We make cordless garden tools and want a robotic lawn mower for small private gardens. Our customers already have a boundary wire and our charging dock.

1. Keep a lawn of up to 700 m² cut, working 12 hours a day. Mow for one hour per charge from an 18 V battery at an average draw of 36 W, and recharge within 90 minutes.
2. Cut at least 160 mm wide. The owner sets the height by hand from above, without tools, over at least 25 to 50 mm, and reads it on the machine.
3. Work on slopes up to 25%, also on damp grass.
4. At most 650 x 400 x 280 mm and 8 kg.
5. Follow the wire and back onto the dock. The dock's level tongue is 100 mm wide and 12 mm thick, with its top 112 ±1 mm above the lawn and a bevelled leading edge. It enters the machine by 30 mm. Two pads on its top, 30 mm wide at 56 mm centres, give 21 V and 2 A.
6. Meet IEC 60335-2-107. Turn away from an obstacle at no more than 25 N. When the machine is lifted or stopped by hand, the blades stand still within 2 seconds, and only a deliberate act restarts them.
7. IP45. It lives outdoors all season in sun, rain and fertiliser, and is hosed down.
8. Blades and battery can be changed with common hand tools without disturbing the electronics.
9. 20,000 a year, at a middle price. Cost matters, but not above safety or sealing.

We mould plastics, stamp and bend sheet metal, weld, paint and assemble in house. Our regular suppliers cover castings, extrusions, rubber, foam, turned and sintered parts, springs, circuit boards, motors and battery packs.

---

**What the lawn and the slope ask**

I size for 7.2 kg, or 71 N. On a 25% slope, gravity takes 17 N and rolling on grass about 7 N (a tenth of the weight). At a wheel radius of 105 mm that is 24 × 0.105 = 2.5 N m for both wheels.

At 35 rpm the mower runs 0.38 m/s. With a 180 mm cut it covers about 250 m² an hour. One hour of mowing and 90 minutes of charging give 4.8 runs in 12 hours, so 1,200 m² of track for 700 m² of lawn. That leaves a factor of 1.7 for overlap.

**Layout**

| Choice | Taken | Alternative | Why it loses |
|---|---|---|---|
| Wheels | two driven near the nose, one caster | two casters | four wheels on a rigid hull leave one hanging on uneven ground, perhaps a driven one |
| Cutter | one disc, three swinging blades | two smaller discs | a second motor, seal and height guide |
| Finding obstacles | body floats on rubber posts | drive current | 25 N × 0.105 m = 2.6 N m, which looks like the 25% slope |
| Height | steep helix, 40 mm in 270° | self-locking screw | at 24 mm radius and 8.5° it needs 1.8 turns, so one scale can't show the height |
| Battery | upright in the tail | on the axle | the tail lifts (below) |

The disc sits 123 mm behind the axle and the caster's swivel 155 mm behind the disc. The guard's radius is 97 mm and the swinging caster sweeps 55.4 mm, which leaves 2.6 mm. The caster can't come closer, and this sets the wheelbase.

**Keeping the tail down**

In reverse, or when braking, the motors' reaction lifts the tail. With the wheels blocked, both rated motors give 5 N m. I estimate the centre of mass 75 mm behind the axle and 126 mm up, so the weight holds 71 × 0.075 = 5.3 N m. The 0.3 kg battery moved to the axle would shift the centre 10 mm forward and leave 4.6 N m. Nose down on the 25% slope, with the centre of mass 21 mm above the axle, the weight holds only 69 × 0.075 − 17 × 0.021 = 4.8 N m, or 4.1 N m with the battery on the axle. Rated torque would lift the tail there, and peak torque, 8 N m, even on the level. So the controller caps reverse torque at 4.5 N m, where backing up the slope takes 2.5, and brakes gently downhill. That cap is only 6% under the 4.8, which rests on an estimated centre of mass, so its final value waits for a weighed mower.

**Wheel drive**

Each wheel has a bought 15 W brushless motor with a 100:1 planetary gearbox, rated 2.5 N m and 4 N m at peak. Together they are rated for about twice what the slope asks. Each flange holds a 6900 bearing and a lip seal. A driven wheel carries about 26 N, 18.5 mm outside that bearing: 0.5 N m, or 5 MPa in the 10 mm shaft.

At 4 N m the shaft's flat presses with about 2,000 N on 27 mm², or 74 MPa, too much for plastic. A sintered steel hub takes it and passes it on through a hexagon 24 mm across flats, at about 3.5 MPa on the wheel.

**Cutter and height**

The 40 W motor drives the disc directly at 2,900 rpm: 0.13 N m, 27 m/s at the tips. A 2.5 g blade pulls with 17 N. If one is lost, that force acts 32 mm below the motor's face and puts 11 MPa in the 8 mm shaft. Blades swing on shoulder screws and fold back at a stone. The guard reaches 5 mm below them. Its slots, 8 mm wide, let grass in ahead and behind, but not the 12 mm test finger. At the 60 mm setting the hem stands 55 mm above the lawn; if the standard's probes reach the blades under it, the hem must go deeper.

Dial and helix move the motor's cup on two 8 mm rods. Under 0.77 kg the helix turns back with 7.6 N × 53.3 mm / 2π = 0.064 N m. Two ball plungers of 3 N in 30° dimples at 19 mm would hold 0.066 N m before friction. That is thin, and the bellows adds its own force at the ends of travel. So the plungers have at least 6 N and hold 0.13 N m. They stiffen the dial: raising the cutter takes about 0.2 N m before friction, or 7 N at the dial's rim.

**One dry room**

Boards, motors and leads sit in a tub under a lid, with a sponge gasket squeezed from 4 to 2.7 mm. Magnets in the body posts, keys and caster stem work Hall sensors through closed plastic, so none of them needs a wire through the wall. A membrane vent evens the pressure.

Lid and tub expand differently: about 0.4 mm over 240 mm and 30 K. The lid is located by the guide rods, and its screw slots point at them with 1.3 mm of play each way.

**Knock, lift and stop**

The body floats 8 mm until pegs meet rings on the lid. At full speed that takes 21 ms, so in a head-on hit the pegs take part of the blow. Stopping 7.2 kg from 0.38 m/s takes 0.52 J, or 65 N on average over 8 mm. The motors' two 90 g rotors, 22 mm across, hold another 0.7 J at 3,500 rpm, so the controller brakes the motors at the first touch. The nose needs a soft, deeper bumper; its give has to be worked out, and 77 mm of length are free. When the machine is lifted, the caster drops 10 mm, and after 4 mm its sensor clears a latch that shorts all motor windings; only the start key sets it. Lifted by the nose, the machine still stands on the caster, and only the nose post can tell. One sensor there would take a knock from behind for a lift, since both weaken its field. A second one on the post's other side feels that knock as a stronger field. So would it feel a hand that lifts the nose and pulls, so the post clears the latch when the sum of both fields falls. With the magnet 31 mm above the sensors, I reckon that 8 mm fore or aft take about 4% off the sum, and a lift of 3 mm about 20%. The stop key has two sensors as well. Either one, or a broken lead, clears the latch. There is no contactor.

**Materials and processes**

At 20,000 a year moulds pay, and they put bosses, guides and seal grooves into the walls.

| Pieces | Material | Process | What it asks |
|---|---|---|---|
| Shell, skirts, bumper, nose plate, hatch, hinge cover, lid, keys, dial, wheel faces | ASA, for sun | injection moulding | draft 1°, shut-offs leaning 4° |
| Tub, wheels, guard, bellows ring | PP-GF30 | injection moulding | slides for the tub's motor spouts |
| Motor cup, flanges, disc, fork, battery cover, post heads and collars | PA6-GF30 | injection moulding | reamed or sized bearing seats |
| Height cam, console, caster wheel and bush, fasteners | acetal | injection moulding | even walls |
| Panel, light guide; wheel caps | PC; PP | injection moulding | gates out of sight |
| Tyres | TPE | moulded onto the wheels | a crowned rim |
| Bellows, post sleeves, service cap | EPDM | rubber moulding | undercuts that stretch off |
| Gasket, seals, pad | foam | die cutting | flat shapes |
| Blades | stainless 420, 0.6 mm | stamped, hardened, ground | flat blank |
| Charging strips | phosphor bronze, 0.3 mm | stamped, plated | bends of 1.5 mm radius |
| Blade screws, caster stem and pin | stainless 304 | cold heading; clip grooves and magnet hole turned | round forms |
| Cutter hub; drive hubs | aluminium 6061; stainless steel | turning; sintering | the drive hub's form lies along the press |
| Key springs; circuit boards | stainless 304; FR4 | coiling; etching and placing | closed ends; flat boards 1.6 mm thick |

Bought: gearmotors, cutter motor, battery, bearings, plain bushes, guide rods, pins, seals, plungers, magnets, inserts, switch, vent and screws.

**Power and leads**

The peak is 2 × 1.5 + 4.5 = 7.5 A, behind an 8 A fuse and a 10 A switch. The tub's own leads from the tail run in slotted ribs on its floor. Those from lid and cutter have service loops, so they are plugged in with the lid beside the tub.

**Assembly and service**

1. Tub: strips, switch, vent, caster, then gearmotors from the sides, boards and gasket.
2. Lid: rods, controls, posts and cutter; plug in, lower, screw down.
3. From below: bellows, guard, disc, battery and its cover. Then the wheels.
4. The finished body drops on and locks with three quarter-turn fasteners.

One screw frees each blade, and four free the battery's cover. With the height set to 40 mm or less, the cover slides out sideways past guard and caster, which is easiest with the body off. Neither job touches the boards. But the battery's lead passes through an 18 mm hole between its bay and the dry room, so the bay must be kept dry while its cover is off.

**Check against the brief**

1. Area: enough on paper; to be tested. One hour: met on paper with a new pack. Cells of 2 Ah would give 18 V × 2 Ah = 36 Wh and leave no reserve for a pack that is never quite full. Those of 2.5 Ah have the same size and a higher price, and give 45 Wh; nine tenths full, the pack still holds 40, of which a run takes 36. Once ageing has taken more than about a tenth, the hour is missed, and 4.8 runs a day wear cells quickly: their life has to be settled with the supplier, or larger ones fitted. With about 5 W for driving and 3 W for electronics the cutter may average 28 W; to be tested. Recharge: one hour at 2 A plus the taper, and the diode in the charging path keeps the pack a little short of full; to be tested.
2. Cut: met, 180 mm wide and 20 to 60 mm high. Five marks round the dial carry the figures 20 to 60, upright for an owner who stands behind the tail. The dial's hold at both ends is to be tested.
3. Slope: torque met. Uphill the driven wheels carry 44 N and must pull 24 N, so they need a grip of 0.55; to be tested on damp grass. If they slip, the tyres need deeper lugs or the axle more weight.
4. Size: met, about 573 x 360 x 250 mm. Mass: met, 7.2 kg.
5. Dock: fits as drawn. The window is about 116 mm wide, and the strips bend 0.9 to 2.9 mm. That counts only the tongue's ±1 mm: driven wheels that sink 5 mm deeper than the caster lift the strips by 1.6 mm, so these must reach lower before release. Wire following: to be tested.
6. Knock force: missed at full speed. Stopping time and the standard: to be tested. The rubber's hardness sets the force of gentler knocks. Restart: met after the stop key and after a lift that drops the caster, through the latch. After a lift by the nose: to be tested. A full knock from the side also takes about 16% off the sum of the fields at the nose post, and the level that counts as a lift has to lie beyond that.
7. IP45 and weathering: to be tested.
8. Blades and battery: met, with the open bay kept dry.
9. Processes suit 20,000 a year; not costed, which has to be done before moulds are ordered.

Other weak spots: the board doesn't switch itself off, so winter storage relies on the main switch, and only small magnets keep the hatch shut. Both stay open: the board needs a cut-off, and the magnets' pull has to be worked out against knocks.

To do next; the model that follows has no soft nose yet:

1. Set the level at which the nose post counts as lifted, and try rough ground, and lifts and knocks from every side; release waits for this.
2. Shape the soft nose and measure the knock at full speed; release waits for this too.
3. Time an hour's mowing, also before release.
4. Try the dial at both ends, before release as well.
5. Make the charging strips reach lower, also before release.

design.py (build123d, millimetres) builds the pieces and their assembly, and ends with product, the parts list, where each made piece names the folder of its shop programs. Its other words: bodies: what moves as one, the first standing still; joins: how the copies of a body hold; joints: a tree, each at 0 in the pose drawn; stops: copies that meet at the end of a range; couples: gears, screws, belts and cables; followers: pushed along until they touch; rolls: how it runs on the floor; springs: their two ends; cables: drawn only; order: each copy with the way it comes from, and how far; show: about six seconds of the product at work; along: threaded on before the wire is fixed; yearly: how many are made in a year; spec: the ratings, loads, sizes and flows of such a product; drives: what moves each axis; unit: two parts of one bought reducer or screw. Part 1 of 4:

FILE: design.py
import functools
import math

from build123d import *

# x runs from nose to tail with 0 on the drive axle; the left side is -y.

# ---------------------------------------------------------------- body lines
SKIN, SKIRT_WALL = 3, 3.4  # walls of the body mouldings
SEAM_GAP, SEAM_RELIEF = 0.4, 2.2  # outside, and more inside
BRIDGE_Y = 64
LIP = 11  # the turned-down edge round the top opening
# One row a station, from the middle of the nose to the middle of the tail:
# opening, crown, valley, ridge, shoulder, seam, foot of the trim, edge of the trim, hem
BODY = [
    [(-105, 0, 219), (-126, 0, 215), (-149, 0, 206), (-173, 0, 186), (-181, 0, 155), (-189, 0, 123), (-192, 0, 118), (-195, 0, 112), (-197, 0, 80)],
    [(-105, 28, 219), (-126, 38, 215), (-149, 48, 206), (-173, 59, 186), (-181, 61, 155), (-189, 63, 123), (-192, 64, 118), (-195, 65, 112), (-197, 67, 80)],
    [(-102, 37, 219), (-122, 51, 215), (-144, 63, 206), (-168, 76, 186), (-176, 78, 156), (-184, 80, 126), (-187, 81, 121), (-190, 83, 115), (-192, 85, 80)],
    [(-85, 60, 220), (-100, 79, 217), (-118, 98, 209), (-141, 120, 187), (-152, 124, 159), (-163, 127, 131), (-166, 129, 126), (-169, 131, 120), (-171, 133, 80)],
    [(-79, 68, 221), (-92, 88, 217), (-108, 108, 210), (-131, 132, 191), (-143, 138, 163), (-155, 141, 135), (-158, 143, 130), (-160, 145, 124), (-162, 147, 80)],
    [(-74, 73, 222), (-85, 93, 218), (-100, 113, 212), (-122, 137, 200), (-132, 153, 178), (-139, 162, 148), (-140, 166, 144), (-141, 169, 138), (-144, 171, 84)],
    [(-68, 76, 223), (-78, 95, 220), (-91, 115, 215), (-112, 138, 213), (-122, 156, 198), (-130, 164, 175), (-130, 168, 171), (-129, 172, 165), (-130, 175, 86)],
    [(-58, 77, 225), (-66, 96, 222), (-77, 117, 219), (-97, 138, 228), (-107, 157, 219), (-112, 164, 208), (-111, 168, 205), (-110, 172, 202), (-108, 175, 90)],
    [(-42, 77, 226), (-48, 97, 224), (-56, 118, 222), (-70, 138, 237), (-77, 157, 233), (-79, 164, 226), (-78, 168, 224), (-77, 172, 221), (-75, 176, 95)],
    [(-15, 77, 228), (-17, 98, 227), (-20, 118, 226), (-26, 138, 245), (-29, 157, 242), (-30, 164, 237), (-30, 168, 235), (-30, 172, 232), (-30, 176, 100)],
    [(35, 77, 231), (35, 98, 231), (35, 119, 230), (35, 138, 250), (35, 157, 248), (35, 164, 243), (35, 168, 241), (35, 172, 238), (35, 176, 105)],
    [(75, 77, 232), (76, 99, 232), (77, 120, 231), (78, 138, 247), (78, 157, 244), (78, 164, 239), (77, 168, 236), (76, 172, 233), (70, 176, 108)],
    [(102, 77, 232), (104, 100, 232), (106, 122, 232), (107, 138, 239), (106, 156, 231), (105, 164, 224), (104, 168, 220), (102, 173, 215), (92, 176, 110)],
    [(124, 77, 232), (126, 101, 232), (128, 123, 232), (128, 137, 231), (127, 151, 218), (125, 162, 206), (126, 167, 188), (122, 174, 184), (110, 177, 112)],
    [(142, 77, 232), (143, 101, 232), (144, 123, 231), (144, 135, 230), (143, 149, 217), (141, 161, 204), (141, 171, 152), (136, 175, 148), (127, 177, 115)],
    [(160, 77, 231), (160, 101, 232), (160, 122, 231), (160, 134, 230), (160, 147, 217), (160, 160, 203), (158, 169, 150), (153, 173, 132), (150, 175, 121)],
    [(200, 76, 231), (200, 99, 232), (201, 119, 231), (202, 130, 229), (203, 144, 216), (204, 156, 202), (204, 160, 175), (204, 162, 155), (204, 163, 135)],
    [(245, 74, 229), (248, 94, 230), (251, 112, 229), (253, 122, 227), (257, 135, 214), (260, 146, 200), (260, 149, 180), (260, 151, 164), (260, 152, 149)],
    [(274, 72, 226), (281, 86, 226), (287, 99, 225), (290, 106, 223), (297, 119, 212), (303, 129, 199), (305, 133, 184), (306, 135, 172), (307, 137, 160)],
    [(286, 70, 224), (298, 78, 223), (307, 86, 221), (312, 91, 219), (322, 102, 210), (330, 111, 199), (333, 115, 186), (335, 117, 176), (336, 118, 166)],
    [(292, 68, 223), (307, 72, 221), (319, 75, 218), (326, 77, 216), (338, 84, 209), (347, 89, 200), (352, 92, 189), (355, 94, 180), (356, 95, 171)],
    [(295, 64, 222), (311, 64, 220), (325, 64, 217), (333, 64, 214), (345, 64, 208), (355, 64, 200), (361, 64, 191), (364, 64, 183), (366, 64, 174)],
    [(298, 56, 229), (313, 56, 229), (329, 56, 226), (340, 56, 222), (350, 56, 212), (357, 56, 201), (362, 56, 192), (365, 56, 184), (367, 56, 175)],
    [(308, 0, 230), (320, 0, 231), (334, 0, 228), (345, 0, 224), (355, 0, 213), (361, 0, 202), (366, 0, 193), (368, 0, 185), (370, 0, 176)],
]
BRIDGE_ROW, ARCH_ROW, STEEP_ROWS = 21, 14, (4, 7.5)
SEAM = 6  # the seam's place among the lines, with the lip as the first
SHELL_BLENDS = (2.5, 14, 11, 4, 8)
SKIRT_BLENDS = (2, 1.5)
STEPS = 4  # sections from one station to the next
# The wheel arch from the side, x and z
ARCH = [(-124, 79), (-120, 122), (-113, 162), (-100, 193), (-83, 208), (-30, 222), (38, 227), (70, 222), (97, 205), (116, 176), (126, 144), (129, 110)]
# Tail skirt, below the hem from the arch on: fold, waist, foot
TAIL = [
    [(127, 176, 85), (127, 175, 70), (127, 174, 49)],
    [(152, 172, 90), (150, 171, 74), (149, 170, 50)],
    [(202, 155, 100), (193, 148, 90), (186, 146, 64)],
    [(258, 144, 118), (255, 137, 107), (254, 136, 69)],
    [(301, 127, 125), (298, 119, 113), (299, 119, 67)],
    [(328, 108, 128), (323, 102, 114), (326, 103, 64)],
    [(346, 87, 130), (341, 83, 114), (345, 84, 62)],
    [(356, 62, 132), (352, 60, 114), (357, 61, 62)],
    [(358, 54, 132), (354, 52, 114), (359, 53, 62)],
    [(362, 0, 133), (358, 0, 114), (364, 0, 63)],
]
TAIL_BLENDS = (1.5, 2.5)
TAIL_TOE_R = 14
WINDOW_W, WINDOW_Z, WINDOW_H, WINDOW_R, WINDOW_LIP = 118, 110, 39, 5, 6
# Bumper: top, upper edge, lower edge, bottom
BUMPER = [
    [(-198, 0, 100), (-202, 0, 94), (-203, 0, 62), (-200, 0, 51)],
    [(-198, 60, 100), (-202, 62, 94), (-203, 66, 62), (-200, 66, 51)],
    [(-197, 68, 98), (-201, 70, 92), (-202, 74, 62), (-199, 74, 51)],
    [(-194, 82, 89), (-198, 84, 83), (-199, 86, 61), (-196, 85, 51)],
    [(-190, 91, 88), (-194, 93, 82), (-196, 95, 61), (-193, 94, 51)],
    [(-173, 131, 88), (-177, 134, 82), (-178, 136, 63), (-175, 134, 52)],
    [(-165, 144, 93), (-168, 147, 87), (-169, 149, 66), (-166, 147, 55)],
    [(-145, 170, 120), (-148, 172, 115), (-149, 174, 86), (-146, 172, 76)],
    [(-134, 175, 122), (-134, 179, 117), (-134, 180, 89), (-134, 178, 79)],
]
BUMPER_BLENDS = (1.2, 2)
# Hatch: x, half width and height of its edge, of its crease, height of its middle, depth of the sunk field
HATCH = [(-58, 76, 226, 57, 232, 233, 0), (-46, 76, 227, 57, 234, 235, 0), (-42, 76, 227, 58, 234.5, 235.5, 2), (22, 76, 232, 60, 242.5, 244.5, 2),
         (26, 76, 232, 60, 243, 245, 0), (90, 76, 233, 63, 246, 249, 0), (156, 76, 233, 64, 247, 250, 0)]
HATCH_FIELD, HATCH_BLENDS = (50, 46), (2, 1.5, 1, 1, 20, 1, 1, 1.5, 2)
HATCH_END = [(131, 78), (144, 63), (151, 0)]
HATCH_WALL, HATCH_OPEN = 2.5, 104
HATCH_LINE, HATCH_LINE_R, HATCH_LINE_W, HATCH_LINE_DEEP = [(-51, 53), (124, 59)], 10, 1.3, 0.4  # the fine groove round its flat top
PIVOT_X, PIVOT_Z, PIVOT_D, PIVOT_END = -38, 219, 6, 83
EAR_Y, EAR_T, EAR_R, EAR_TOP = 74.7, 3.2, 8, (227, 228.5)
LEDGE_X, LEDGE_LENGTH, LEDGE_Y, LEDGE_Z = 60, 70, 72, 222
CATCH_Y, CATCH_MAGNET, CATCH_GAP, CATCH_TOP, CATCH_SLOPE = 70.6, (4, 2), 0.6, 235.6, 40  # magnets that keep the hatch shut
# Hinge cover, one side: its edge and its top
COVER_EDGE = [(-103, 31), (-75, 71), (-50, 76)]
COVER_TOP = [(-97, 27), (-71, 54), (-50, 57)]
COVER_EDGE_Z, COVER_TOP_Z = (219, 227), (225, 235)  # at the front and at the back
COVER_END, COVER_FLANGE_Z = -60.5, 204
COVER_FLARE = 2.5  # its side walls spread toward their ends, where the mould's halves shut on each other
COVER_SCREWS, COVER_RIB = [(-92, 70), (-22, 89)], (-86, -28, 79, 6)  # the rib under each arm: from, to, y, depth
SCOOP_Z, SCOOP_R, SCOOP_MOUTH = 220, 13, 23
# Nose plate, one side: y and z of its edge and of its face
PLATE_EDGE = [(56, 111), (61, 123.5), (60, 179), (53, 185)]
PLATE_FACE = [(54, 113), (55, 123.5), (54, 173), (50, 177)]
PLATE_X, PLATE_LEAN, PLATE_RISE = -190, 13, 5  # x of its edge at the bottom, degrees, height of its face
PLATE_SCREWS, PLATE_SHELF_Z = [(-158, 36)], 170
# Brackets inside the skirt: station, reach, height of the screw's seat
SHELL_BRACKETS = [(8.5, 14, 219), (10.5, 14, 228), (15.75, 14, 190), (17.25, 14, 189)]
BUMPER_BRACKETS = [(2, 14, 77), (2.75, 14, 77)]
TAIL_BRACKETS = [(15, 13, 117), (18, 18.5, 154)]
BRACKET_W, SHELF = 17, 2.8
GATE_TAB = (10, 150, 244)  # where the melt enters the skirt: station, y, z
TONGUE_Y, TONGUE = 91, [(-159.5, 180), (-168, 156), (-174.5, 135), (-173, 129), (-172.5, 118), (-162, 118)]

# ---------------------------------------------------------------- mouldings and screws
WALL, THIN = 3, 2.5
DRAFT, PIN_DRAFT, SHUT_DRAFT = 1, 0.6, 4  # the last on edges where the mould's halves shut on each other
CORNER, THIN_CORNER, ROOT = 1.5, 1.2, 0.8  # inside radii: between walls, between thin walls, and at the roots of ribs and bosses
BIG, SMALL = 3.9, 2.9  # thread-forming screws
BIG_LENGTH, SMALL_LENGTH = 13, 9.5
PILOT, BOSS, CLEAR = 0.79, 2, 0.4  # pilot hole and boss in screw diameters; play of a through hole
PRESS, PIN_PRESS, BEARING_PRESS = 0.06, 0.07, 0.03  # interference in plastic: as moulded, and in reamed seats
GLUE = 0.1  # play of a glued seat
GATE_RELIEF = (3.2, 0.6)  # a pocket for the scar of a neighbour's gate: diameter, depth
SCREW_RING, RING_SEAT, RING_GROOVE = (4, 1), 0.75, 1.3  # the O-ring round a screw that enters the chassis; depth and width of a groove, in cords
BOSS_RING = (5.5, 1)  # the O-ring on a column's top, and round an insert
M4_NUT, M4_WASHER, TERMINAL = (4, 7, 3.2), (4.3, 12, 1), (4.3, 8, 0.8, 12)  # ISO 4032, ISO 7093, and a ring terminal: eye, outside, thickness, reach

# ---------------------------------------------------------------- shell posts
FRONT_POST, REAR_POST = (-88, 0, 172), (235, 107, 180)
POSTS = [FRONT_POST, (REAR_POST[0], -REAR_POST[1], REAR_POST[2]), REAR_POST]
POST_H, POST_SQUEEZE = 40, 0.4
POST_R, POST_BELL, POST_FOOT_R, POST_FOOT, POST_WALL = 12, (14, 20, 30), 16, 2.5, 2  # the bell: its radius, and where it narrows
POST_EAR = (20, 6.5)  # on the sleeve's foot, forked round the collar's feet
HEAD_D, HEAD_BORE, HEAD_END, HEAD_KEY = 13, 10, 15, (2, 8)
HEAD_GROOVE, HEAD_FLANGES = (34.4, 38.4), (9.4, 8.5)  # the sleeve's lip lies between two flanges, the lower named first
COLLAR_SCREW, COLLAR_FOOT, COLLAR_H, SPIGOT_H = 21, 8.6, 5, 4
LOCK_D, LOCK_H, LOCK_SHANK, LOCK_BAR, LOCK_SLOT = 17, 3.5, 4.6, 9.4, 2
LOCK_WELL, LOCK_TURN = 18.4, 90
LOCK_ARC_R, LOCK_ARC, LOCK_TICKS, LOCK_MARK_W, LOCK_MARK_DEEP = 14.5, 230, (90, 180), 1.2, 0.5  # grooves round a well, and at the ends of the fastener's turn
LOCK_RAMP = 1.2  # on the bar, to draw the post's head up
HEAD_LUG, LUG_TAPER, KEYHOLE_LEAD = (2.6, 5.8, 2.6), 15, 0.8  # keys the post's head to the shell: width, reach, height
POST_MAGNET = (12, 10)
HEAD_DRAIN, SLEEVE_DRAIN = (3, 13), (4, 7.5)  # rain from the fastener's well leaves by a slit past the magnet (width, height) and a hole above the collar (diameter, height)
FLOAT, STOP_PEG_D, STOP_RING_H, GUSSET_Z = 8, 10, 8, 204
STOP_PEGS = [(-88, 93, 11), (180, 92, 17)]  # x, y, reach of the gussets

# ---------------------------------------------------------------- chassis
PLAN = [(-135, 62), (-100, 112), (140, 112), (175, 124), (258, 124), (325, 52)]
PLAN_R, TUB_DRAFT = 18, 1.5
FLOOR_Z, RIM_Z = 76, 142
MID_FLOOR_X, MID_FLOOR_Z, TAIL_FLOOR_X, TAIL_FLOOR_Z = 203, 93, 297, 118  # the floor steps up over the caster, and again over the dock's tongue
FLANGE_W, FLANGE, EAR_D, EAR_H, EAR_WEB = 7, 5.5, 10, 12, 2.4
GROOVE_AT, GROOVE_W, GROOVE_DEEP, GASKET_W, GASKET_H = 1.8, 5.2, 2.7, 4, 4  # the gasket is closed-cell EPDM sponge
LID_SCREWS = [(-144, 35), (-125, 92), (-50, 121), (45, 121), (125, 121), (205, 133), (299, 93), (334, 28)]
LID_EAR_D, LID_SLOT = 12, (6.5, 4.5)  # the slots point at the guide rods, which locate the lid, so that lid and tub may shrink and swell differently
LID_GATE, LID_GATE_D = (90, 121), 7  # a tab on each side, past the tub's rim, takes the gate's scar
DECK_SCREWS, DECK_SEAT, DECK_HOLE, DECK_BOSS_D = [(30, 80), (123, 84)], 168, 4.8, 11
COLUMN_D, COLUMN_BOSS = 13, 12  # hollow columns, with a screw boss on top
BAY_X, BAY_L, BAY_W, BAY_R, BAY_TOP, BAY_HOLE = 236, 28, 114, 5, 167, (-42, 18)  # the battery stands in the tail, where it keeps the caster down; the hole: y, diameter
BAY_SCREWS, BAY_TRAY, BAY_RIM = [(BAY_X - 24.5, 47), (BAY_X + 24.5, 47)], 10, 4
BAY_SEAL_W, BAY_SEAL, BAY_SEAL_GAP = 5, 4, 2.8
PACK_T, PACK_W, PACK_H, PACK_Z, CELL_D = 22, 108, 72, 92, 18  # five upright 18650 cells and their protection board
PAD, PAD_R, PACK_SOCKET = (18, 50, 4), 4, (9, 13, 6)
CRADLE_Y, CRADLE_Z = 36, 94
CLIPS, CLIP_SLOT, CLIP_H = [(75, 99.5), (185, 99.5)], 8, 24  # slotted ribs that hold the harness
SWITCH_AT, SWITCH_HOLE, SWITCH_PANEL = (240, -90), (19.8, 12.9), 1.6  # the cut-out of a 21 x 15 miniature rocker switch for a grip of 2 to 3: the thinned floor and the seal
SWITCH_SEAL_W, SWITCH_SEAL, SWITCH_SEAL_GAP = 3, 1.5, 1
VENT_AT, VENT_HOLE = (240, 90), 12
STRIP_X, STRIP_Y, STRIP_W, STRIP_T, STRIP_R = 310, 28, 16, 0.3, 1.5
STRIP_BACK, STRIP_PIP, STRIP_PIP_D, STRIP_RUNS, STRIP_BENDS = 11.5, 8, 3, (7, 24, 6), (-18, 48)

# ---------------------------------------------------------------- lid and controls
DECK_Z, TROUGH_Z, PLATEAU_Z, KEY_FLOOR_Z = REAR_POST[2], FRONT_POST[2], 211, 198
TROUGH_X, TROUGH_Y = 30, 62
PLATEAU_X, PLATEAU_Y, PLATEAU_R, PLATEAU_DRAFT = (41, 295), 61, 25, 6
PLATEAU_END = (250, 264)  # where it slopes down
NOTCH_X, NOTCH_Y = 193, 37.5
PANEL_X, PANEL_Y, PANEL_R, PANEL_T, PANEL_SINK, PANEL_HOLE = (63, 184), 44.5, 6, 1.5, 1, 48
PANEL_GATE_X, CONSOLE_GATE_X = 84, 201  # under the panel and the console's front wall, each over a pocket in the lid
LED_X, LED_YS, LED_D, LED_GAP = 172, (-24, -8, 8, 24), 3.2, 1.5
LED_FLOAT = 0.8  # the first light pipe locates the guide, the last clocks it in a slot so much longer, and those between stand clear
TICK_R, TICK_L, TICKS = 34, 6, 5
FIGURE_R, FIGURE_STEP, FIGURE_PITCH, FIGURE_LINE = 42.5, (2.2, 2.1), 4, 0.7  # the heights beside the ticks
BARS = [(0, 1, 2, 2), (1, 1, 1, 2), (1, 1, 0, 1), (0, 1, 0, 0), (0, 0, 0, 1), (0, 0, 1, 2), (0, 1, 1, 1)]  # of a digit, in steps: from and to across, from and to upward
DIGITS = {"0": (0, 1, 2, 3, 4, 5), "2": (0, 1, 6, 4, 3), "3": (0, 1, 6, 2, 3), "4": (5, 6, 1, 2), "5": (0, 5, 6, 2, 3), "6": (0, 5, 6, 4, 3, 2)}
CAP_X, CAP_D, CAP_HOLE, CAP_T, CAP_SOCKET, CAP_STUD_Y, CAP_STUD_D = -20, 48, 40, 3, 7, 12, 8
CONSOLE_X, CONSOLE_Y, CONSOLE_Z, CONSOLE_SCREWS = (200, 274.5), 31, 217, [(241, 20)]
START_X, STOP_X, KEY_GUIDE_Y, KEY_TRAVEL = 220, 261, 19, 4
KEY_GUIDE_D, KEY_GUIDE_TOP, KEY_GUIDE_END, KEY_STEM_D, KEY_SEAT, KEY_PLAY = 6.3, 222, 206, 8.6, 227, 0.3
KEY_ROCK = 3  # the guides are slots, so much longer than wide: a key that is hit at one end rocks down there and can't wedge
KEY_MAGNET, KEY_SCREW_HEAD = (3.2, 10, 3), 5.5  # a countersunk ring: bore, outside, thickness
KEY_SPRING = dict(wire=0.7, outer=11.4, active_coils=3, free_length=15, fitted_length=KEY_SEAT - CONSOLE_Z)
START_KEY = [(195, 209, 6), (199, 234, 2.5), (228, 234, 2.5), (232, 224, 1), (242, 224, 2.5), (242.5, 209, 6)]  # from the side: x, z, radius; at the ends, that of the corners in plan
START_SCOOP = (211, 23, 226)
STOP_KEY = [(243.5, 215, 6), (241, 225, 3), (249, 232.5, 4), (262, 231.5, 50), (275, 225.5, 6), (281, 219, 3), (279.5, 215, 13)]
KEY_Y, KEY_R, KEY_DRAFT, KEY_WALL, KEY_BLEND = 36.5, 6, 4, 2, 1.5
DISH_X, DISH_Y, DISH_DEEP = 277, 25, 2.5  # the recess behind the stop key
RAIN_PINS = [(283.5, 6)]  # two stainless screws in it, which a raindrop bridges
DIAL_D, DIAL_Z, DIAL_TOP, DIAL_TURN = 56, 212, 233, 270
KNURL_RIBS, KNURL_ROWS, KNURL_PITCH = 48, 5, 2.8
DIAL_SEAT, DIAL_DECK, DIAL_KEY = 213, 224, (13, 9)
CAM_GATE_R, DIAL_GATE_R = 4.5, 23  # on the cam's stem, under a pocket in the dial; on a lobe of the dial's rim, under a pocket in its cap
LEG_X, LEG_Y, LEG_W, LEG_T, LEG_BARB = 4, 20, 6, 1.2, 0.6  # the cap's legs stand off centre, so it fits one way only
DETENTS, DETENT_R, DETENT_BALL, DETENT_DEEP, DIMPLES, DIMPLE_FLANK = 2, 19, 5, 0.8, 16, 30
PLUNGER, PLUNGER_COLLAR, PLUNGER_Z = (6, 7), (6.5, 1), 211.6  # a press-in ball plunger

# ---------------------------------------------------------------- cutter; heights from the blades up
CUTTER_X, CUT, LIFT = 123, 40, 40  # set to 40, in the middle of 20 to 60
BLADE_L, BLADE_W, BLADE_T, BLADE_EYE, BLADE_HOLE, BLADE_BEVEL, BLADE_CORNER = 35, 18, 0.6, 8.5, 5.7, 20, 0.5
BLADES, BLADE_R = 3, 63
SHOULDER_D, SHOULDER_L, BLADE_SCREW_HEAD, BLADE_SCREW_L, BLADE_SCREW_KEY, BLADE_SCREW_SOCKET = 5.5, 1.2, (9.5, 2.8), 6, 3, 2
M4_PITCH = 0.7
M4_BLANK = 4 - 0.65 * M4_PITCH
INSERT_D, INSERT_L, INSERT_HEAD = 5.6, 7.4, (7.9, 0.8)
DISC_R, DISC_SCREW_R, DISC_TOP = 72, 14.5, 11
HUB_D, HUB_FLANGE, HUB_BOSS_D, HUB_H, HUB_PILOT_D, HUB_PILOT, HUB_SET_Z, HUB_EDGE = 38, 7, 20, 16, 14, 2, 11.5, 0.5
GUARD_R, GUARD_Z, GUARD_HEM, GUARD_SCREW_R, GUARD_HOLE = 97, 14, -5, 27, 41
COMB_SLOTS, COMB_PITCH, COMB_W, COMB_TOP = 15, 8, 8, 6  # in the hem, ahead and behind: grass passes, a finger doesn't; the pitch is in degrees
COMB_ROOT, COMB_R = 4.4, 2.5  # the teeth meet the stones that pass under the bumper: the hem thickens to their roots, and the slots end round
CUP_Z, CUP_TOP, CUP_R, CUP_NOTCH = 29, 137, 33, (207, 10, 98)  # the notch: angle, width, height
CUTTER_MOTOR_D, CUTTER_MOTOR_L, CUTTER_PCD, CUTTER_PILOT, CUTTER_SHAFT, CUTTER_FLAT, CUTTER_RING = 42, 45, 30, 22, 8, 7.5, (37, 1.5)
SHAFT_COLLAR, SHAFT_TAP, SHAFT_END_Z = 11, 11, DISC_TOP - HUB_PILOT + 0.5 - CUP_Z - WALL  # the hub is drawn up against this collar by a screw in the shaft's end
ROD_X, ROD_Y, ROD_D, ROD_L, ROD_Z = -25, 38, 8, 90, 116  # the rods stand in the plane of the followers
ROD_PRESS, ROD_PLAY, ROD_FUNNEL, CUP_EAR, OVERRUN = 0.04, 0.3, 2, 25, 0.5
SLIDE_BUSH = (8.06, 10, CUP_EAR)  # ISO 3547: bore as pressed in, outside, length
ROD_BOSS_Z, ROD_SOCKET_Z = CUT - LIFT / 2 + CUP_TOP - CUP_EAR - OVERRUN, CUT + LIFT / 2 + CUP_TOP + OVERRUN
FOLLOWER_D, FOLLOWER_L, FOLLOWER_Z, FOLLOWER_PITCH, FOLLOWER_TIP = 5, 18, 131.5, 8.8, 23.5
CAM_R, CAM_SHELF_R, CAM_TOP, CAM_OVER, CAM_STEM_D, CAM_LUG = 21, 29.5, 203, 20, 14, 16
DIAL_RING, DIAL_GLAND_D, DIAL_GLAND_W, DIAL_LEAD = (CAM_STEM_D, 2), 17.3, 2.8, (1.8, 18)  # the O-ring on the cam's stem; the lead-in to its bore, ISO 3601-2: length, degrees
DIAL_GLAND_Z = CAM_TOP + 0.3 + DIAL_LEAD[0]  # the ring lies on the stem's shoulder, past the lead-in
WELL_R, WELL_Z, WELL_HOLE, RING_SCREW_R, RING_SCREWS, RING_RIB = 66, 112, 36, 59.5, 8, 5
FOLD_R, FOLDS, BELLOWS_T, BELLOWS_LIP, BELLOWS_GAP, BELLOWS_RIM = (37, 46), 4, 0.8, 2, 1.6, 54
BEAD_W, BEAD_H = 1.8, 0.8  # only this bead of each lip is squeezed

# ---------------------------------------------------------------- wheels; heights from the inner face out
AXLE_Z, WHEEL_Y, WHEEL_W = 105, 138.5, 32
RIM_R, TREAD_R, LUGS, LUG_W, STUD = 93, 99.5, 16, 4.4, (3, 6, 3)
LUG_PHASE, POCKET_PHASE, SPOKES = 8, 22, 5
FACE_R, FACE_WALL, FACE_SKIRT, FACE_HUB_Z, FACE_HOLE, BOSS_D = 90, 2.2, 27, 27, 39, 44
POCKET = ((27.5, 85, 7, 14, 33), (38, 72, 13, 16, 17))  # mouth and floor: two radii, half the spoke's width at each, height
FACE_SCREW_R, WEB_Z, WHEEL_RIBS = 60, 12.5, 10
FACE_GATE_R = FACE_SCREW_R + 2.2  # the face is gated on its bosses, each over a pocket in the wheel's web
DRIVE_HUB_AF, DRIVE_HUB_Z, DRIVE_HUB_L, DRIVE_HUB_COLLAR, DRIVE_HUB_STEP = 24, 5.5, 8, 15, 9
MOUNT_Y, MOUNT_T, MOUNT_SCREWS, MOUNT_BORE, MOUNT_RING = 129, 4, (25, 21), 43.8, (46, 2)
GEAR_D, GEAR_L, GEAR_PCD, GEAR_PILOT, GEAR_RATIO, MOTOR_L = 42, 52, 35, (22, 2), 100, 54
SHAFT_D, SHAFT_FLAT, SHAFT_THREAD, SHAFT_END, SEAL_W = 10, 9, 8, 28, 4
WHEEL_BEARING = (10, 22, 6, 13.8)  # 6900: bore, outside, width, inner ring
MOUNT_NOSE = MOUNT_T + WHEEL_BEARING[2] + SEAL_W + 0.5
BIG_WASHER = (8.4, 24, 2)  # ISO 7093 M8
CASTER_X, TRAIL, CASTER_R, CASTER_W, CASTER_CROWN = 278, 20, 35, 32, 1.7
FORK_Z, FORK_WALL, FORK_GAP, FORK_EYE, FORK_BOSS_D, STEM_D, CASTER_PIN_D = 75, 4, 0.6, 9, 14.4, 8, 6
BUSH_Z, BUSH_TOP, BUSH_D, BUSH_PLAY, BUSH_SCREW_Y = MID_FLOOR_Z - WALL, 120, 15, 0.2, 26
CASTER_DROP, STEM_TOP, STEM_MAGNET, TOWER_TOP = 10, 139, (5, 5), 140  # the caster falls when the mower is lifted, and takes its magnet from the sensor
STEM_HEAD, CASTER_PIN_HEAD, PIN_END = (13, 2.6), (10, 2), 3.5
STEM_CLIP, CASTER_PIN_CLIP = (7, 14, 0.9), (5, 11, 0.7)  # DIN 6799: groove, outside, thickness

# ---------------------------------------------------------------- boards
BOARD_T, BOARD_R, BOARD_HOLE = 1.6, 3, 3.2
MAIN_AT, MAIN_SIZE, MAIN_HOLES = (-27, 0, 132), (128, 122), [(-57, 50), (-17, 50), (57, 50)]
PANEL_AT, PANEL_SIZE, PANEL_HOLES, PANEL_WINDOW = (218, 0, 191.4), (106, 84), [(-35, -16), (-35, 16), (23, 0)], 9  # the windows clear the console's screws
LOOP_ATS, LOOP_SIZE, LOOP_HOLES, LOOP_PLUG_Y = [(-110, 0, 92), (CASTER_X, 0, 144)], (26, 124), [(0, 41)], 15  # in the nose, and over the caster
HALL_SIZE, HALL_NOSE, HALL_HOLES, HALL_DROP = (48, 18), 7, [(12, 0), (24, 0)], 8.5  # its origin is the sensor
HALL_OFFSET = 11  # beside the post's axis, where the magnet's field falls fastest
HALL_WAYS = [(0, 90), (90, 180), (-90, 180), (180, -90)]  # for each post, and last for the nose post's second sensor: the side on which the sensor lies, and the way that the board points
PANEL_PLUG_X = -40
MAIN_PLUGS = {"battery": (-42, -53), "switch": (41, -53), "charge": (41, 53), "left wheel": (1, -53), "right wheel": (6, 53), "cutter": (57, -3), "panel": (48, -41), "tail loop": (59, 36.5),
              "left post": (59, -26), "right post": (59, 24.5), "nose post": (-58, 28), "nose loop": (-35, -30)}


def flip(p):
    x, y, z = p
    return Vector(x, -y, z)


def faired(rows, steps=STEPS):
    """Sections between the stations, on a fair curve through each line. Long spans stay straight, short ones turn."""
    lines = []
    for line in zip(*rows):
        line = [Vector(p) for p in line]
        spans = [(b - a).length for a, b in zip(line, line[1:])]
        chords = [(b - a) / h for a, b, h in zip(line, line[1:], spans)]
        ends = [Vector(0, math.copysign(1, way.Y), 0) if p.Y == 0 and way.Y else way for p, way in ((line[0], chords[0]), (line[-1], chords[-1]))]  # square to the middle plane
        ways = [ends[0], *((p * g ** 1.5 + q * h ** 1.5).normalized() for p, q, g, h in zip(chords, chords[1:], spans, spans[1:])), ends[1]]
        lines.append([a * (1 + 2 * t) * (1 - t) ** 2 + p * h * t * (1 - t) ** 2 + b * t * t * (3 - 2 * t) + q * h * t * t * (t - 1)
                      for a, b, p, q, h in zip(line, line[1:], ways, ways[1:], spans) for t in (k / steps for k in range(steps))] + [line[-1]])
    return [list(row) for row in zip(*lines)]


def inward(net):
    """At each point of a net, the step that goes one millimetre into the wall; mitred at creases."""
    out = []
    for before, row, after in zip([net[0], *net], net, [*net[1:], net[-1]]):
        steps = []
        for j, p in enumerate(row):
            along = after[j] - before[j]
            normals = [(row[k + 1] - row[k]).cross(along).normalized() for k in (max(j - 1, 0), min(j, len(row) - 2))]
            steps.append((normals[0] + normals[1]) / (1 + normals[0].dot(normals[1])))
        out.append(steps)
    return out


def sunk(net, steps, depth):
    return [[p + n * depth for p, n in zip(row, way)] for row, way in zip(net, steps)]


def blended(points, blends):
    """A line through the points with its creases blended over the given lengths; a blend of 0 stays sharp."""
    poles, knots = [points[0]], [0] * 4
    for a, p, b, d in zip(points, points[1:], points[2:], blends):
        if d:
            poles += [p + (a - p) / math.hypot(2.2, (a - p).length / d), p, p + (b - p) / math.hypot(2.2, (b - p).length / d)]
        else:
            poles.append(p)
            knots += [knots[-1] + k for k in range(1, len(poles) - len(knots) + 1)]
            knots += [knots[-1] + 1] * 3
    poles.append(points[-1])
    knots += [knots[-1] + k for k in range(1, len(poles) - len(knots) + 1)]
    return Edge.make_bspline(poles, knots + [knots[-1] + 1] * 4, 3)


def lofted(net, blends):
    return Shell.make_loft([Wire([blended(row, blends)]) for row in net]).face()


def border(face, start, end):
    """The edge of a face that runs from start to end."""
    return min(face.edges(), key=lambda e: min((e @ 0 - a).length + (e @ 1 - b).length for a, b in ((start, end), (end, start))))


def wall(outer, inner, blends):
    """A wall between two lofts, closed by its rims and its flat ends."""
    skins = [(lofted(net, blends), net) for net in (outer, inner)]
    faces = [face for face, _ in skins]
    for k in 0, -1:
        rims = [Edge(border(face, net[0][k], net[-1][k]).wrapped.Oriented(faces[0].edges()[0].wrapped.Orientation())) for face, net in skins]
        faces.append(Face.make_surface_from_curves(*rims))
        ends = [border(face, net[k][0], net[k][-1]) for face, net in skins]
        faces.append(Face(Wire([ends[0], Edge.make_line(outer[k][0], inner[k][0]), ends[1], Edge.make_line(outer[k][-1], inner[k][-1])])))
    return Solid(Shell(faces))


def past_middle(net):
    """A half's sections carried on over the middle plane, so that its loft crosses there smoothly."""
    nose = abs(net[0][0].Y) < abs(net[-1][0].Y)
    *twins, end = [[flip(p) for p in row] for row in (net if nose else net[::-1])[1:STEPS + 1]]
    twins.append([Vector(p.X, -BRIDGE_Y, p.Z) for p in end])
    return twins[::-1] + net if nose else net + twins


def half_wall(net, blends, thick=SKIN):
    return wall(past_middle(net(0)), past_middle(net(thick)), blends).split(Plane.XZ, Keep.BOTTOM)


def short_of(p, q, by):
    return p + (q - p).normalized() * by


def squared(net, steps, row, axis):
    """Keeps a section and its wall in one plane."""
    for p, n in zip(net[row], steps[row]):
        setattr(p, axis, getattr(net[row][-1], axis))
        setattr(n, axis, 0)


@functools.cache
def body_net():
    """The outside of the body's right half, and the steps into its wall."""
    net = faired(BODY)
    edge = [row[0] for row in net]
    for before, row, after in zip([flip(edge[1]), *edge], net, [*edge[1:], flip(edge[-2])]):
        row.insert(0, row[0] + Vector(after.Y - before.Y, before.X - after.X, 0).normalized() * 0.6 - Vector(0, 0, LIP))
    steps = inward(net)
    for way in steps:
        way[0].Z = way[-1].Z = 0
    for row in 0, station(BRIDGE_ROW), -1:
        squared(net, steps, row, "Y")
    return net, steps


def station(k):
    return round(k * STEPS)


def body_rows(depth):
    """The sections up to the bridge, depth under the outside."""
    rows = sunk(*body_net(), depth)[:station(BRIDGE_ROW) + 1]
    first, last = map(station, STEEP_ROWS)
    for k in range(first, last):  # draft for both rims, where the seam climbs
        rows[k][SEAM].Y -= 0.3 * depth * math.sin(math.pi * (k - first) / (last - first))
    return rows


@functools.cache
def shell_net(depth):
    rows = [[*row[:SEAM], short_of(row[SEAM], row[SEAM - 1], SEAM_GAP + SEAM_RELIEF * depth / SKIN)] for row in body_rows(depth)]
    return rows[:-1] + [[p + Vector(0, SEAM_GAP, 0) for p in rows[-1]]]


@functools.cache
def skirt_net(depth):
    return [row[SEAM:] for row in body_rows(depth)]


def bridge_net(depth):
    return faired(sunk(*body_net(), depth)[station(BRIDGE_ROW)::STEPS], 2 * STEPS)


def tail_net(depth):
    hem = [row[-1] - Vector(0, 0, SEAM_GAP) for row in body_net()[0][station(ARCH_ROW):]]
    net = [[p, *row] for p, row in zip(hem, faired(TAIL))]
    steps = inward(net)
    for way in steps:
        way[0].Z, way[-1].Z = 0, -0.25  # draft for the foot
    squared(net, steps, 0, "X")
    squared(net, steps, -1, "Y")
    return sunk(net, steps, depth)


def bumper_net(depth):
    net = faired(BUMPER)
    steps = inward(net)
    for way in steps:
        way[0] = Vector(0.25 * way[0].X, 0.25 * way[0].Y, -1.1)
    squared(net, steps, 0, "Y")
    squared(net, steps, -1, "X")
    return sunk(net, steps, depth)


def hatch_net(depth):
    rows = []
    for x, edge_y, edge_z, crease_y, crease_z, top, field in HATCH:
        crown = lambda y: top - (top - crease_z) * (y / crease_y) ** 2
        half = [(x, 0, top - field), (x, HATCH_FIELD[1], crown(HATCH_FIELD[1]) - field), (x, HATCH_FIELD[0], crown(HATCH_FIELD[0])), (x, crease_y, crease_z),
                (x, edge_y - 0.8, edge_z + 1), (x, edge_y - 0.6, edge_z - 6)]
        rows.append([flip(p) for p in half[:0:-1]] + [Vector(p) for p in half])
    net = faired(rows, 3)
    steps = inward(net)
    for way in steps:
        for n in way:
            n.X = 0
    return faired(sunk(net, steps, depth), 2)


def lean(height, angle=DRAFT):
    return abs(height) * math.tan(math.radians(angle))


def mirrored(points):
    """Points of the right side, and their twins on the left."""
    return [(x, -y, *rest) for x, y, *rest in points] + list(points)


def around(points):
    """A closed outline from the points of its right side."""
    return list(points) + [(x, -y) for x, y in points[::-1] if y]


def polar(radius, angle):
    return radius * math.cos(math.radians(angle)), radius * math.sin(math.radians(angle))


def outline(points, radius=0, grow=0):
    """A flat face with round corners, drawn grow further out."""
    if sum(a[0] * b[1] - b[0] * a[1] for a, b in zip(points, points[1:] + points[:1])) < 0:
        points = points[::-1]
    with BuildSketch() as sketch:
        Polygon(*points, align=None)
        if radius:
            fillet(sketch.vertices(), radius)
        if grow:
            offset(amount=grow, kind=Kind.INTERSECTION)
    return sketch.sketch.face()


def oblong(x0, x1, half, radius=0, grow=0):
    return outline(around([(x0, half), (x1, half)]), radius, grow)


def slot_face(length, width, turn=0):
    with BuildSketch() as sketch:
        SlotOverall(length, width, rotation=turn)
    return sketch.sketch.face()


def heading(start, end):
    return math.degrees(math.atan2(end[1] - start[1], end[0] - start[0]))


def profile(*points):
    """A face in the XZ plane, to revolve about z or to extrude along y."""
    return Face(Wire.make_polygon([(x, 0, z) for x, z in points]))


def sector(r0, r1, z0, z1, middle, angle):
    return Solid.revolve(profile((r0, z0), (r1, z0), (r1, z1), (r0, z1)), angle, Axis.Z).moved(Rot(0, 0, middle - angle / 2))


def tapered(face, root, tip, angle=DRAFT):
    """The face at the height root, drawn to tip with draft."""
    way = (0, 0, abs(tip - root))
    solid = Solid.extrude_taper(face, way, angle) if angle else Solid.extrude(face, way)
    return (solid if tip > root else solid.mirror(Plane.XY)).moved(Pos(0, 0, root))


def cone(d, root, tip, angle=DRAFT):
    """Along z with draft, d across at its tip."""
    plane = Plane((0, 0, root), x_dir=(1, 0, 0), z_dir=(0, 0, tip - root))
    return Solid.make_cone(d / 2 + lean(tip - root, angle), d / 2, abs(tip - root), plane) if angle else Solid.make_cylinder(d / 2, abs(tip - root), plane)


def pad(face, root, tip, angle=DRAFT, mode=Mode.ADD):
    add(tapered(face, root, tip, angle), mode=mode)


def pocket(face, mouth, floor, angle=DRAFT):
    pad(face, mouth, floor, angle, Mode.SUBTRACT)


def peg(d, root, tip, angle=DRAFT):
    add(cone(d, root, tip, angle))


def bore(d, mouth, floor, angle=0):
    add(cone(d, mouth, floor, angle), mode=Mode.SUBTRACT)


def reamed(d, mouth, floor):
    """A blind seat, down to the point of its drill."""
    r = d / 2 - 0.1
    bore(d, mouth, floor)
    add(Solid.make_cone(r, 0, lean(r, 31), Plane((0, 0, floor), z_dir=(0, 0, floor - mouth))), mode=Mode.SUBTRACT)


def ring_groove(ring, face, way, counterbore=False):
    """For an O-ring in a flat face; way is the sign of z into the piece. A ring round a screw lies in a plain counterbore."""
    bore_d, cord = ring
    r, wide, floor = (bore_d + cord) / 2, RING_GROOVE * cord, face + way * RING_SEAT * cord
    inner, outer = (0, bore_d / 2 + wide) if counterbore or ring == SCREW_RING else (r - wide / 2, r + wide / 2)
    add(Solid.revolve(profile((inner, face), (outer, face), (outer, floor), (inner, floor)), 360, Axis.Z), mode=Mode.SUBTRACT)


def gate_relief(face, way):
    """For the scar of a neighbour's gate; way is the sign of z into the piece."""
    bore(GATE_RELIEF[0], face, face + way * GATE_RELIEF[1], DRAFT)


def ring_middle(ring):
    """How far inside its groove an O-ring's middle lies."""
    return RING_SEAT * ring[1] / 2


def pilot_hole(screw, mouth, floor):
    return cone(screw * PILOT - 2 * lean(floor - mouth, PIN_DRAFT), mouth, floor, PIN_DRAFT)


def screw_boss(screw, root, tip, floor=None):
    """A boss with its cored pilot hole."""
    peg(screw * BOSS, root, tip)
    add(pilot_hole(screw, tip, root if floor is None else floor), mode=Mode.SUBTRACT)


def creases(solid, hollow=None, among=None):
    """Its sharp edges; hollow picks the inside corners, or the others."""
    sides = {}
    for face in solid.faces():
        for edge in filter(among, face.edges()):
            sides.setdefault(edge, []).append((face.normal_at(edge @ 0.5), edge % 0.5))
    sharp = [(edge, *pair) for edge, pair in sides.items() if len(pair) == 2 and pair[0][0].get_angle(pair[1][0]) > 3]
    return ShapeList(edge for edge, (a, way), (b, _) in sharp if hollow in (None, a.cross(way).dot(b) > 0))


def off_base(edges, z):
    """Without those round an open end at the height z."""
    return [edge for edge in edges if abs((edge @ 0.5).Z - z) > 0.1]


def roots(solid, *heights):
    """Its inside corners that lie level at one of the heights."""
    return creases(solid, True, lambda edge: any(all(abs((edge @ t).Z - z) < 0.01 for t in (0, 0.5, 1)) for z in heights))


def rounded_profile(*points):
    """A face as profile gives it; a third number is that corner's radius."""
    face = profile(*(point[:2] for point in points))
    for x, z, radius in (point for point in points if len(point) == 3):
        face = face.fillet_2d(radius, face.vertices().sort_by_distance((x, 0, z))[:1])
    return face


def across(side, half, mode=Mode.ADD):
    """A profile drawn through from -half to half in y."""
    add(Solid.extrude(side.moved(Pos(0, -half, 0)), (0, 2 * half, 0)), mode=mode)


def roof(x, y, depth):
    """The plane of the shell over a point, depth under its outside."""
    net = shell_net(depth)
    for row, after in zip(net, net[1:]):
        for j in range(1, len(row) - 1):
            for corners in (row[j], row[j + 1], after[j + 1]), (row[j], after[j + 1], after[j]):
                turns = [(q.X - p.X) * (y - p.Y) - (q.Y - p.Y) * (x - p.X) for p, q in zip(corners, corners[1:] + corners[:1])]
                if min(turns) >= 0 or max(turns) <= 0:
                    a, b, c = corners
                    normal = (b - a).cross(c - a)
                    normal /= normal.Z
                    return Plane((x, y, a.Z - normal.X * (x - a.X) - normal.Y * (y - a.Y)), z_dir=normal)


def hanging(x, y, d, tip):
    """A boss from the shell's wall down to tip."""
    ceiling = roof(x, y, SKIN * 0.65)
    return cone(d, ceiling.origin.Z + d, tip).moved(Pos(x, y)).split(ceiling, Keep.BOTTOM)


def gussets(x, y, reach):
    """Four ribs from the shell's wall down a stop peg."""
    ceiling, low = roof(x, y, SKIN * 0.65), GUSSET_Z
    top = ceiling.origin.Z + 2
    ribs = Solid.fuse(*(tapered(face, top, low, PIN_DRAFT) for face in (oblong(-reach, reach, 1), oblong(-1, 1, min(reach, 11)))))
    return (ribs & Solid.make_cone(STOP_PEG_D / 2 - 1, reach - 1, top - low, Plane.XY.offset(low))).moved(Pos(x, y)).split(ceiling, Keep.BOTTOM)


def at_height(line, z):
    for a, b in zip(line, line[1:]):
        if a.Z >= z >= b.Z:
            return a + (b - a) * ((a.Z - z) / (a.Z - b.Z))


def bracket_frame(k):
    """At station k of the seam: a point of the skirt's rim, the way in, and the way along."""
    net, steps = body_net()
    i = station(k)
    along = (net[i + 1][SEAM] - net[i - 1][SEAM]).normalized()
    return net[i][SEAM] + steps[i][SEAM] * SKIN * 0.75, Vector(along.Y, -along.X, 0).normalized(), along


def bracket_at(k, reach):
    rim, way_in, _ = bracket_frame(k)
    spot = rim + way_in * reach
    return round(spot.X), round(spot.Y)


def bracket_screws(brackets):
    return [(*bracket_at(k, reach), z) for k, reach, z in brackets]


def gate_tab():
    k, y, z = GATE_TAB
    rim = bracket_frame(k)[0]
    buried = at_height(skirt_net(SKIN * 0.6)[station(k)], rim.Z - SHELF)
    side = [(rim.Y + 0.7, rim.Z), (y + WALL + 0.1, rim.Z), (y + WALL, z), (y, z), (y, buried.Z), (buried.Y, buried.Z)]
    return Solid.extrude(Face(Wire.make_polygon([(rim.X - 6, *p) for p in side])), (12, 0, 0))


def strap(k, length):
    """A flat arm from under the skirt's rim inward, and its middle plane."""
    rim, way_in, along = bracket_frame(k)
    drop, reach = Vector(0, 0, -SHELF), way_in * (length + BRACKET_W / 2 + 1)
    buried = at_height(skirt_net(SKIN * 0.6)[station(k)], rim.Z - SHELF)
    side = Face(Wire.make_polygon([rim + reach, rim - way_in * 0.7, rim + drop + way_in * (buried - rim).dot(way_in), rim + drop + reach]))
    return Solid.extrude(side.moved(Pos(along * -BRACKET_W / 2)), along * BRACKET_W), Plane(rim + drop / 2, z_dir=way_in.cross(along))


def slotted_shelf(x, y, top, way, clip, span=(-8, 8), length=60):
    """A shelf with an open slot for a screw at x, y. It runs from its free end along x, by way, into the wall, whose middle is clip."""
    thick = SHELF - 2 * lean(8, PIN_DRAFT)
    end = Plane((x - way * 8, y + sum(span) / 2, top - SHELF / 2), x_dir=(0, 1, 0), z_dir=(way, 0, 0))
    grown = 2 * lean(length, PIN_DRAFT)
    shelf = Solid.make_loft([end * Wire.make_rect(span[1] - span[0], thick), end.offset(length) * Wire.make_rect(span[1] - span[0] + grown, thick + grown)], True)
    half = (BIG + CLEAR) / 2
    slot = outline([(x - way * 9, y - half - 0.4), (x + way * half, y - half), (x + way * half, y + half), (x - way * 9, y + half + 0.4)])
    inside = min(shelf.split(clip, Keep.ALL), key=lambda part: part.distance_to((x, y, top - SHELF / 2)))
    return inside - tapered(slot, top - 10, top + 10, 0)


def plate_ring(points, rise, grow=0):
    """An outline of the nose plate, rise in front of its edge."""
    middle = (points[0][1] + points[-1][1]) / 2
    ring = [(y + grow, z + (grow if z > middle else -grow)) for y, z in points]
    return Wire.make_polygon([(PLATE_X - rise + (z - PLATE_EDGE[0][1]) * lean(1, PLATE_LEAN), y, z) for y, z in ring + [(-y, z) for y, z in ring[::-1]]])


def plate_notch():
    return Solid.extrude(Face(plate_ring(PLATE_EDGE, 15, SEAM_GAP)), (24, 0, 0))


def keyhole(seat):
    """The way through the floor of a well: lengthwise for the fastener's bar, and across for the lugs of the post's head, with a lead-in from below."""
    (lug_w, reach, _), bar, shank = HEAD_LUG, LOCK_BAR / 2 + 0.3, LOCK_SHANK / 2 + 0.2
    corners = around([(-bar, shank), (-lug_w / 2, shank), (-lug_w / 2, reach), (lug_w / 2, reach), (lug_w / 2, shank), (bar, shank)])
    rings = [outline(corners, 0, grow).outer_wire().moved(Pos(0, 0, z)) for grow, z in ((2 * KEYHOLE_LEAD, seat - KEYHOLE_LEAD), (0, seat + KEYHOLE_LEAD), (0, seat + WALL + 1))]
    return Solid.make_loft(rings, True)


def lock_ticks(r0, r1):
    return [oblong(r0, r1, LOCK_MARK_W / 2).moved(Rot(0, 0, angle)) for angle in LOCK_TICKS]


def above(solid, skin):
    """What a lofted skin leaves of a solid on its upper side."""
    return max(solid.split(skin, Keep.ALL), key=lambda part: part.center().Z)


def lock_marks(side):
    """The grooves round the rear well of one side; both wells have them the same way round."""
    (x, y, z), half = REAR_POST, LOCK_MARK_W / 2
    skin = lofted(past_middle(shell_net(LOCK_MARK_DEEP)), SHELL_BLENDS)
    low, high = z + POST_H, z + POST_H + 20
    marks = [sector(LOCK_ARC_R - half, LOCK_ARC_R + half, low, high, sum(LOCK_TICKS) / 2 + 180, LOCK_ARC), *(tapered(tick, low, high, 0) for tick in lock_ticks(LOCK_ARC_R - 1.5, LOCK_ARC_R + 2))]
    handed = lambda solid: solid.mirror(Plane.XZ) if side < 0 else solid
    return [handed(above(handed(mark).moved(Pos(x, y)), skin)) for mark in marks]

# ---------------------------------------------------------------- body
def make_shell():
    bosses = [(x, y, z + WALL) for x, y, z in bracket_screws(SHELL_BRACKETS)]
    bosses += [(x, y, COVER_FLANGE_Z) for x, y in COVER_SCREWS] + [(x, y, PLATE_SHELF_Z) for x, y in PLATE_SCREWS]
    post, seat = REAR_POST[:2], REAR_POST[2] + POST_H
    r = PIVOT_D / 2 + 0.15
    with BuildPart() as shell:
        add(half_wall(shell_net, SHELL_BLENDS))
        add([hanging(x, y, BIG * BOSS, z) for x, y, z in bosses])
        add([part for x, y, reach in STOP_PEGS for part in (hanging(x, y, STOP_PEG_D, DECK_Z + 3), gussets(x, y, reach))])
        add([hanging(*post, LOCK_WELL + 2 * THIN, seat),
             *(cone(d, LEDGE_Z, LEDGE_Z - deep, 0).moved(Pos(LEDGE_X, CATCH_Y)) for d, deep in ((CATCH_MAGNET[0] + 4, WALL), (CATCH_MAGNET[0] + 2, WALL + 1))),
             tapered(oblong(-LEDGE_LENGTH / 2, LEDGE_LENGTH / 2, 3.3), LEDGE_Z - WALL, LEDGE_Z, 0).moved(Pos(LEDGE_X, LEDGE_Y + 3.3)),
             (Solid.extrude(profile(*TONGUE).moved(Pos(0, -5)), (0, 10, 0)) & tapered(oblong(-190, -150, 1.8), 185, 115, PIN_DRAFT)).moved(Pos(0, TONGUE_Y))])
        with BuildSketch(Plane.XZ, mode=Mode.PRIVATE) as slot:  # for the hatch's pin
            with BuildLine():
                crown = ThreePointArc((PIVOT_X - r, PIVOT_Z + 0.1), (PIVOT_X, PIVOT_Z + r), (PIVOT_X + r, PIVOT_Z + 0.1))
                Polyline(crown @ 1, (PIVOT_X + r + 0.2, PIVOT_Z - 8), (PIVOT_X - r - 0.2, PIVOT_Z - 8), crown @ 0)
            make_face()
        well = profile((0, seat + WALL), (LOCK_WELL / 2, seat + WALL), (LOCK_WELL / 2 + 0.3, seat + 8), (LOCK_WELL / 2 + 4, seat + 16), (0, seat + 16))
        add([plate_notch(), Solid.extrude(slot.sketch.face(), (0, PIVOT_END, 0)),
             (Solid.revolve(well, 360, Axis.Z) + keyhole(seat)).moved(Pos(*post)),
             cone(CATCH_MAGNET[0] + GLUE, LEDGE_Z, LEDGE_Z - CATCH_GAP / 2 - CATCH_MAGNET[1], 0).moved(Pos(LEDGE_X, CATCH_Y)),
             *(cone(STOP_PEG_D - 2 * THIN, DECK_Z + 3, roof(x, y, SKIN).origin.Z, PIN_DRAFT).moved(Pos(x, y)) for x, y, _ in STOP_PEGS),
             *(pilot_hole(BIG, z, min(roof(x, y, SKIN).origin.Z, z + 28)).moved(Pos(x, y)) for x, y, z in bosses)], mode=Mode.SUBTRACT)
        mirror(about=Plane.XZ)
        add(lock_marks(-1) + lock_marks(1), mode=Mode.SUBTRACT)
    return shell.part


def make_skirt():
    arms, rooms = [gate_tab()], []
    for k, reach, z in SHELL_BRACKETS + BUMPER_BRACKETS + TAIL_BRACKETS:
        (arm, middle), spot = strap(k, reach), Pos(*bracket_at(k, reach))
        top = middle.origin.Z + 6
        if (k, reach, z) in SHELL_BRACKETS:  # the shell's boss stands in it
            arms.append(arm + cone(BRACKET_W - 3, top, z).moved(spot).split(middle, Keep.BOTTOM))
            rooms += [cone(BIG * BOSS + 1.4, top, z + WALL).moved(spot), cone(BIG + CLEAR, z - 1, z + WALL + 1, 0).moved(spot)]
        else:
            arms.append(arm + cone(BIG * BOSS + 2, top, z).moved(spot).split(middle, Keep.BOTTOM))
            rooms += [cone(BIG + 1.2, top, z + BIG_LENGTH - 2).moved(spot), pilot_hole(BIG, z, z + BIG_LENGTH).moved(spot)]
    with BuildPart() as skirt:
        add(half_wall(skirt_net, SKIRT_BLENDS, SKIRT_WALL))
        with BuildSketch(Plane.XZ):
            with BuildLine():
                arch = Spline(*ARCH)
                Polyline(arch @ 1, (ARCH[-1][0] + 2, 0), (ARCH[0][0] - 2, 0), arch @ 0)
            make_face()
        extrude(amount=200, both=True, mode=Mode.SUBTRACT)
        add(plate_notch(), mode=Mode.SUBTRACT)
        add(wall(bridge_net(0), bridge_net(SKIRT_WALL), (*SHELL_BLENDS, 0, *SKIRT_BLENDS)))
        add(arms)
        add(rooms, mode=Mode.SUBTRACT)
        mirror(about=Plane.XZ)
    return skirt.part


def make_tail_skirt():
    front, bottom = TAIL[0][-1][0], TAIL[0][-1][2]
    clip = lofted(past_middle(tail_net(SKIN / 2)), TAIL_BLENDS)
    window = lambda grow, root, tip, angle: tapered(oblong(-WINDOW_H / 2, WINDOW_H / 2, WINDOW_W / 2, WINDOW_R, grow), root, tip, angle).moved(Location((0, 0, WINDOW_Z), (0, 90, 0)))
    frame = window(THIN - 0.3, 370, 335, PIN_DRAFT).split(Plane.XZ, Keep.BOTTOM)  # the window's turned-in lip
    frame = min(frame.split(clip, Keep.ALL), key=lambda part: part.center().X)
    frame = max(frame.split(clip.moved(Pos(-WINDOW_LIP, 0)), Keep.ALL), key=lambda part: part.center().X)
    with BuildPart() as tail:
        add(half_wall(tail_net, TAIL_BLENDS))
        add(frame)
        add(window(-0.5, 335, 370, PIN_DRAFT), mode=Mode.SUBTRACT)
        with BuildSketch(Plane.XZ):  # the round toe behind each wheel
            with BuildLine():
                toe = RadiusArc((front - 0.5, bottom + TAIL_TOE_R), (front + TAIL_TOE_R, bottom - 0.5), -TAIL_TOE_R * 1.3)
                Polyline(toe @ 1, (front + TAIL_TOE_R, bottom - 3), (front - 0.5, bottom - 3), toe @ 0)
            make_face()
        extrude(amount=200, both=True, mode=Mode.SUBTRACT)
        add([slotted_shelf(x, y, z, 1, clip, (-5, 40), 130) for x, y, z in bracket_screws(TAIL_BRACKETS)])
        fillet(creases(tail.part, True, lambda edge: (edge @ 0.5).Y > WINDOW_W / 2 + THIN and edge.geom_type == GeomType.BSPLINE), ROOT)
        mirror(about=Plane.XZ)
    return tail.part


def make_bumper():
    with BuildPart() as bumper:
        add(half_wall(bumper_net, BUMPER_BLENDS))
        clip = lofted(past_middle(bumper_net(SKIN / 2)), BUMPER_BLENDS)
        add([slotted_shelf(x, y, z, -1, clip) for x, y, z in bracket_screws(BUMPER_BRACKETS)])
        mirror(about=Plane.XZ)
    return bumper.part


def make_nose_plate():
    with BuildPart() as plate:
        loft([Face(plate_ring(*ring)) for ring in ((PLATE_EDGE, -5, 0.1), (PLATE_EDGE, 0), (PLATE_FACE, PLATE_RISE))], ruled=True)
        loft([Face(plate_ring(*ring)) for ring in ((PLATE_EDGE, -6, -2.2), (PLATE_EDGE, -1, -2.4), (PLATE_FACE, PLATE_RISE - THIN, -1))], ruled=True, mode=Mode.SUBTRACT)
        fillet(creases(plate.part, True), THIN_CORNER)
        clip = Plane(Face(plate_ring(PLATE_FACE, PLATE_RISE - THIN / 2)))
        add([slotted_shelf(x, y, PLATE_SHELF_Z, -1, clip) for x, y in mirrored(PLATE_SCREWS)])
        fillet(creases(plate.part, True, lambda edge: (edge @ 0.5).X < PLATE_SCREWS[0][0] - BIG), ROOT)
    return plate.part
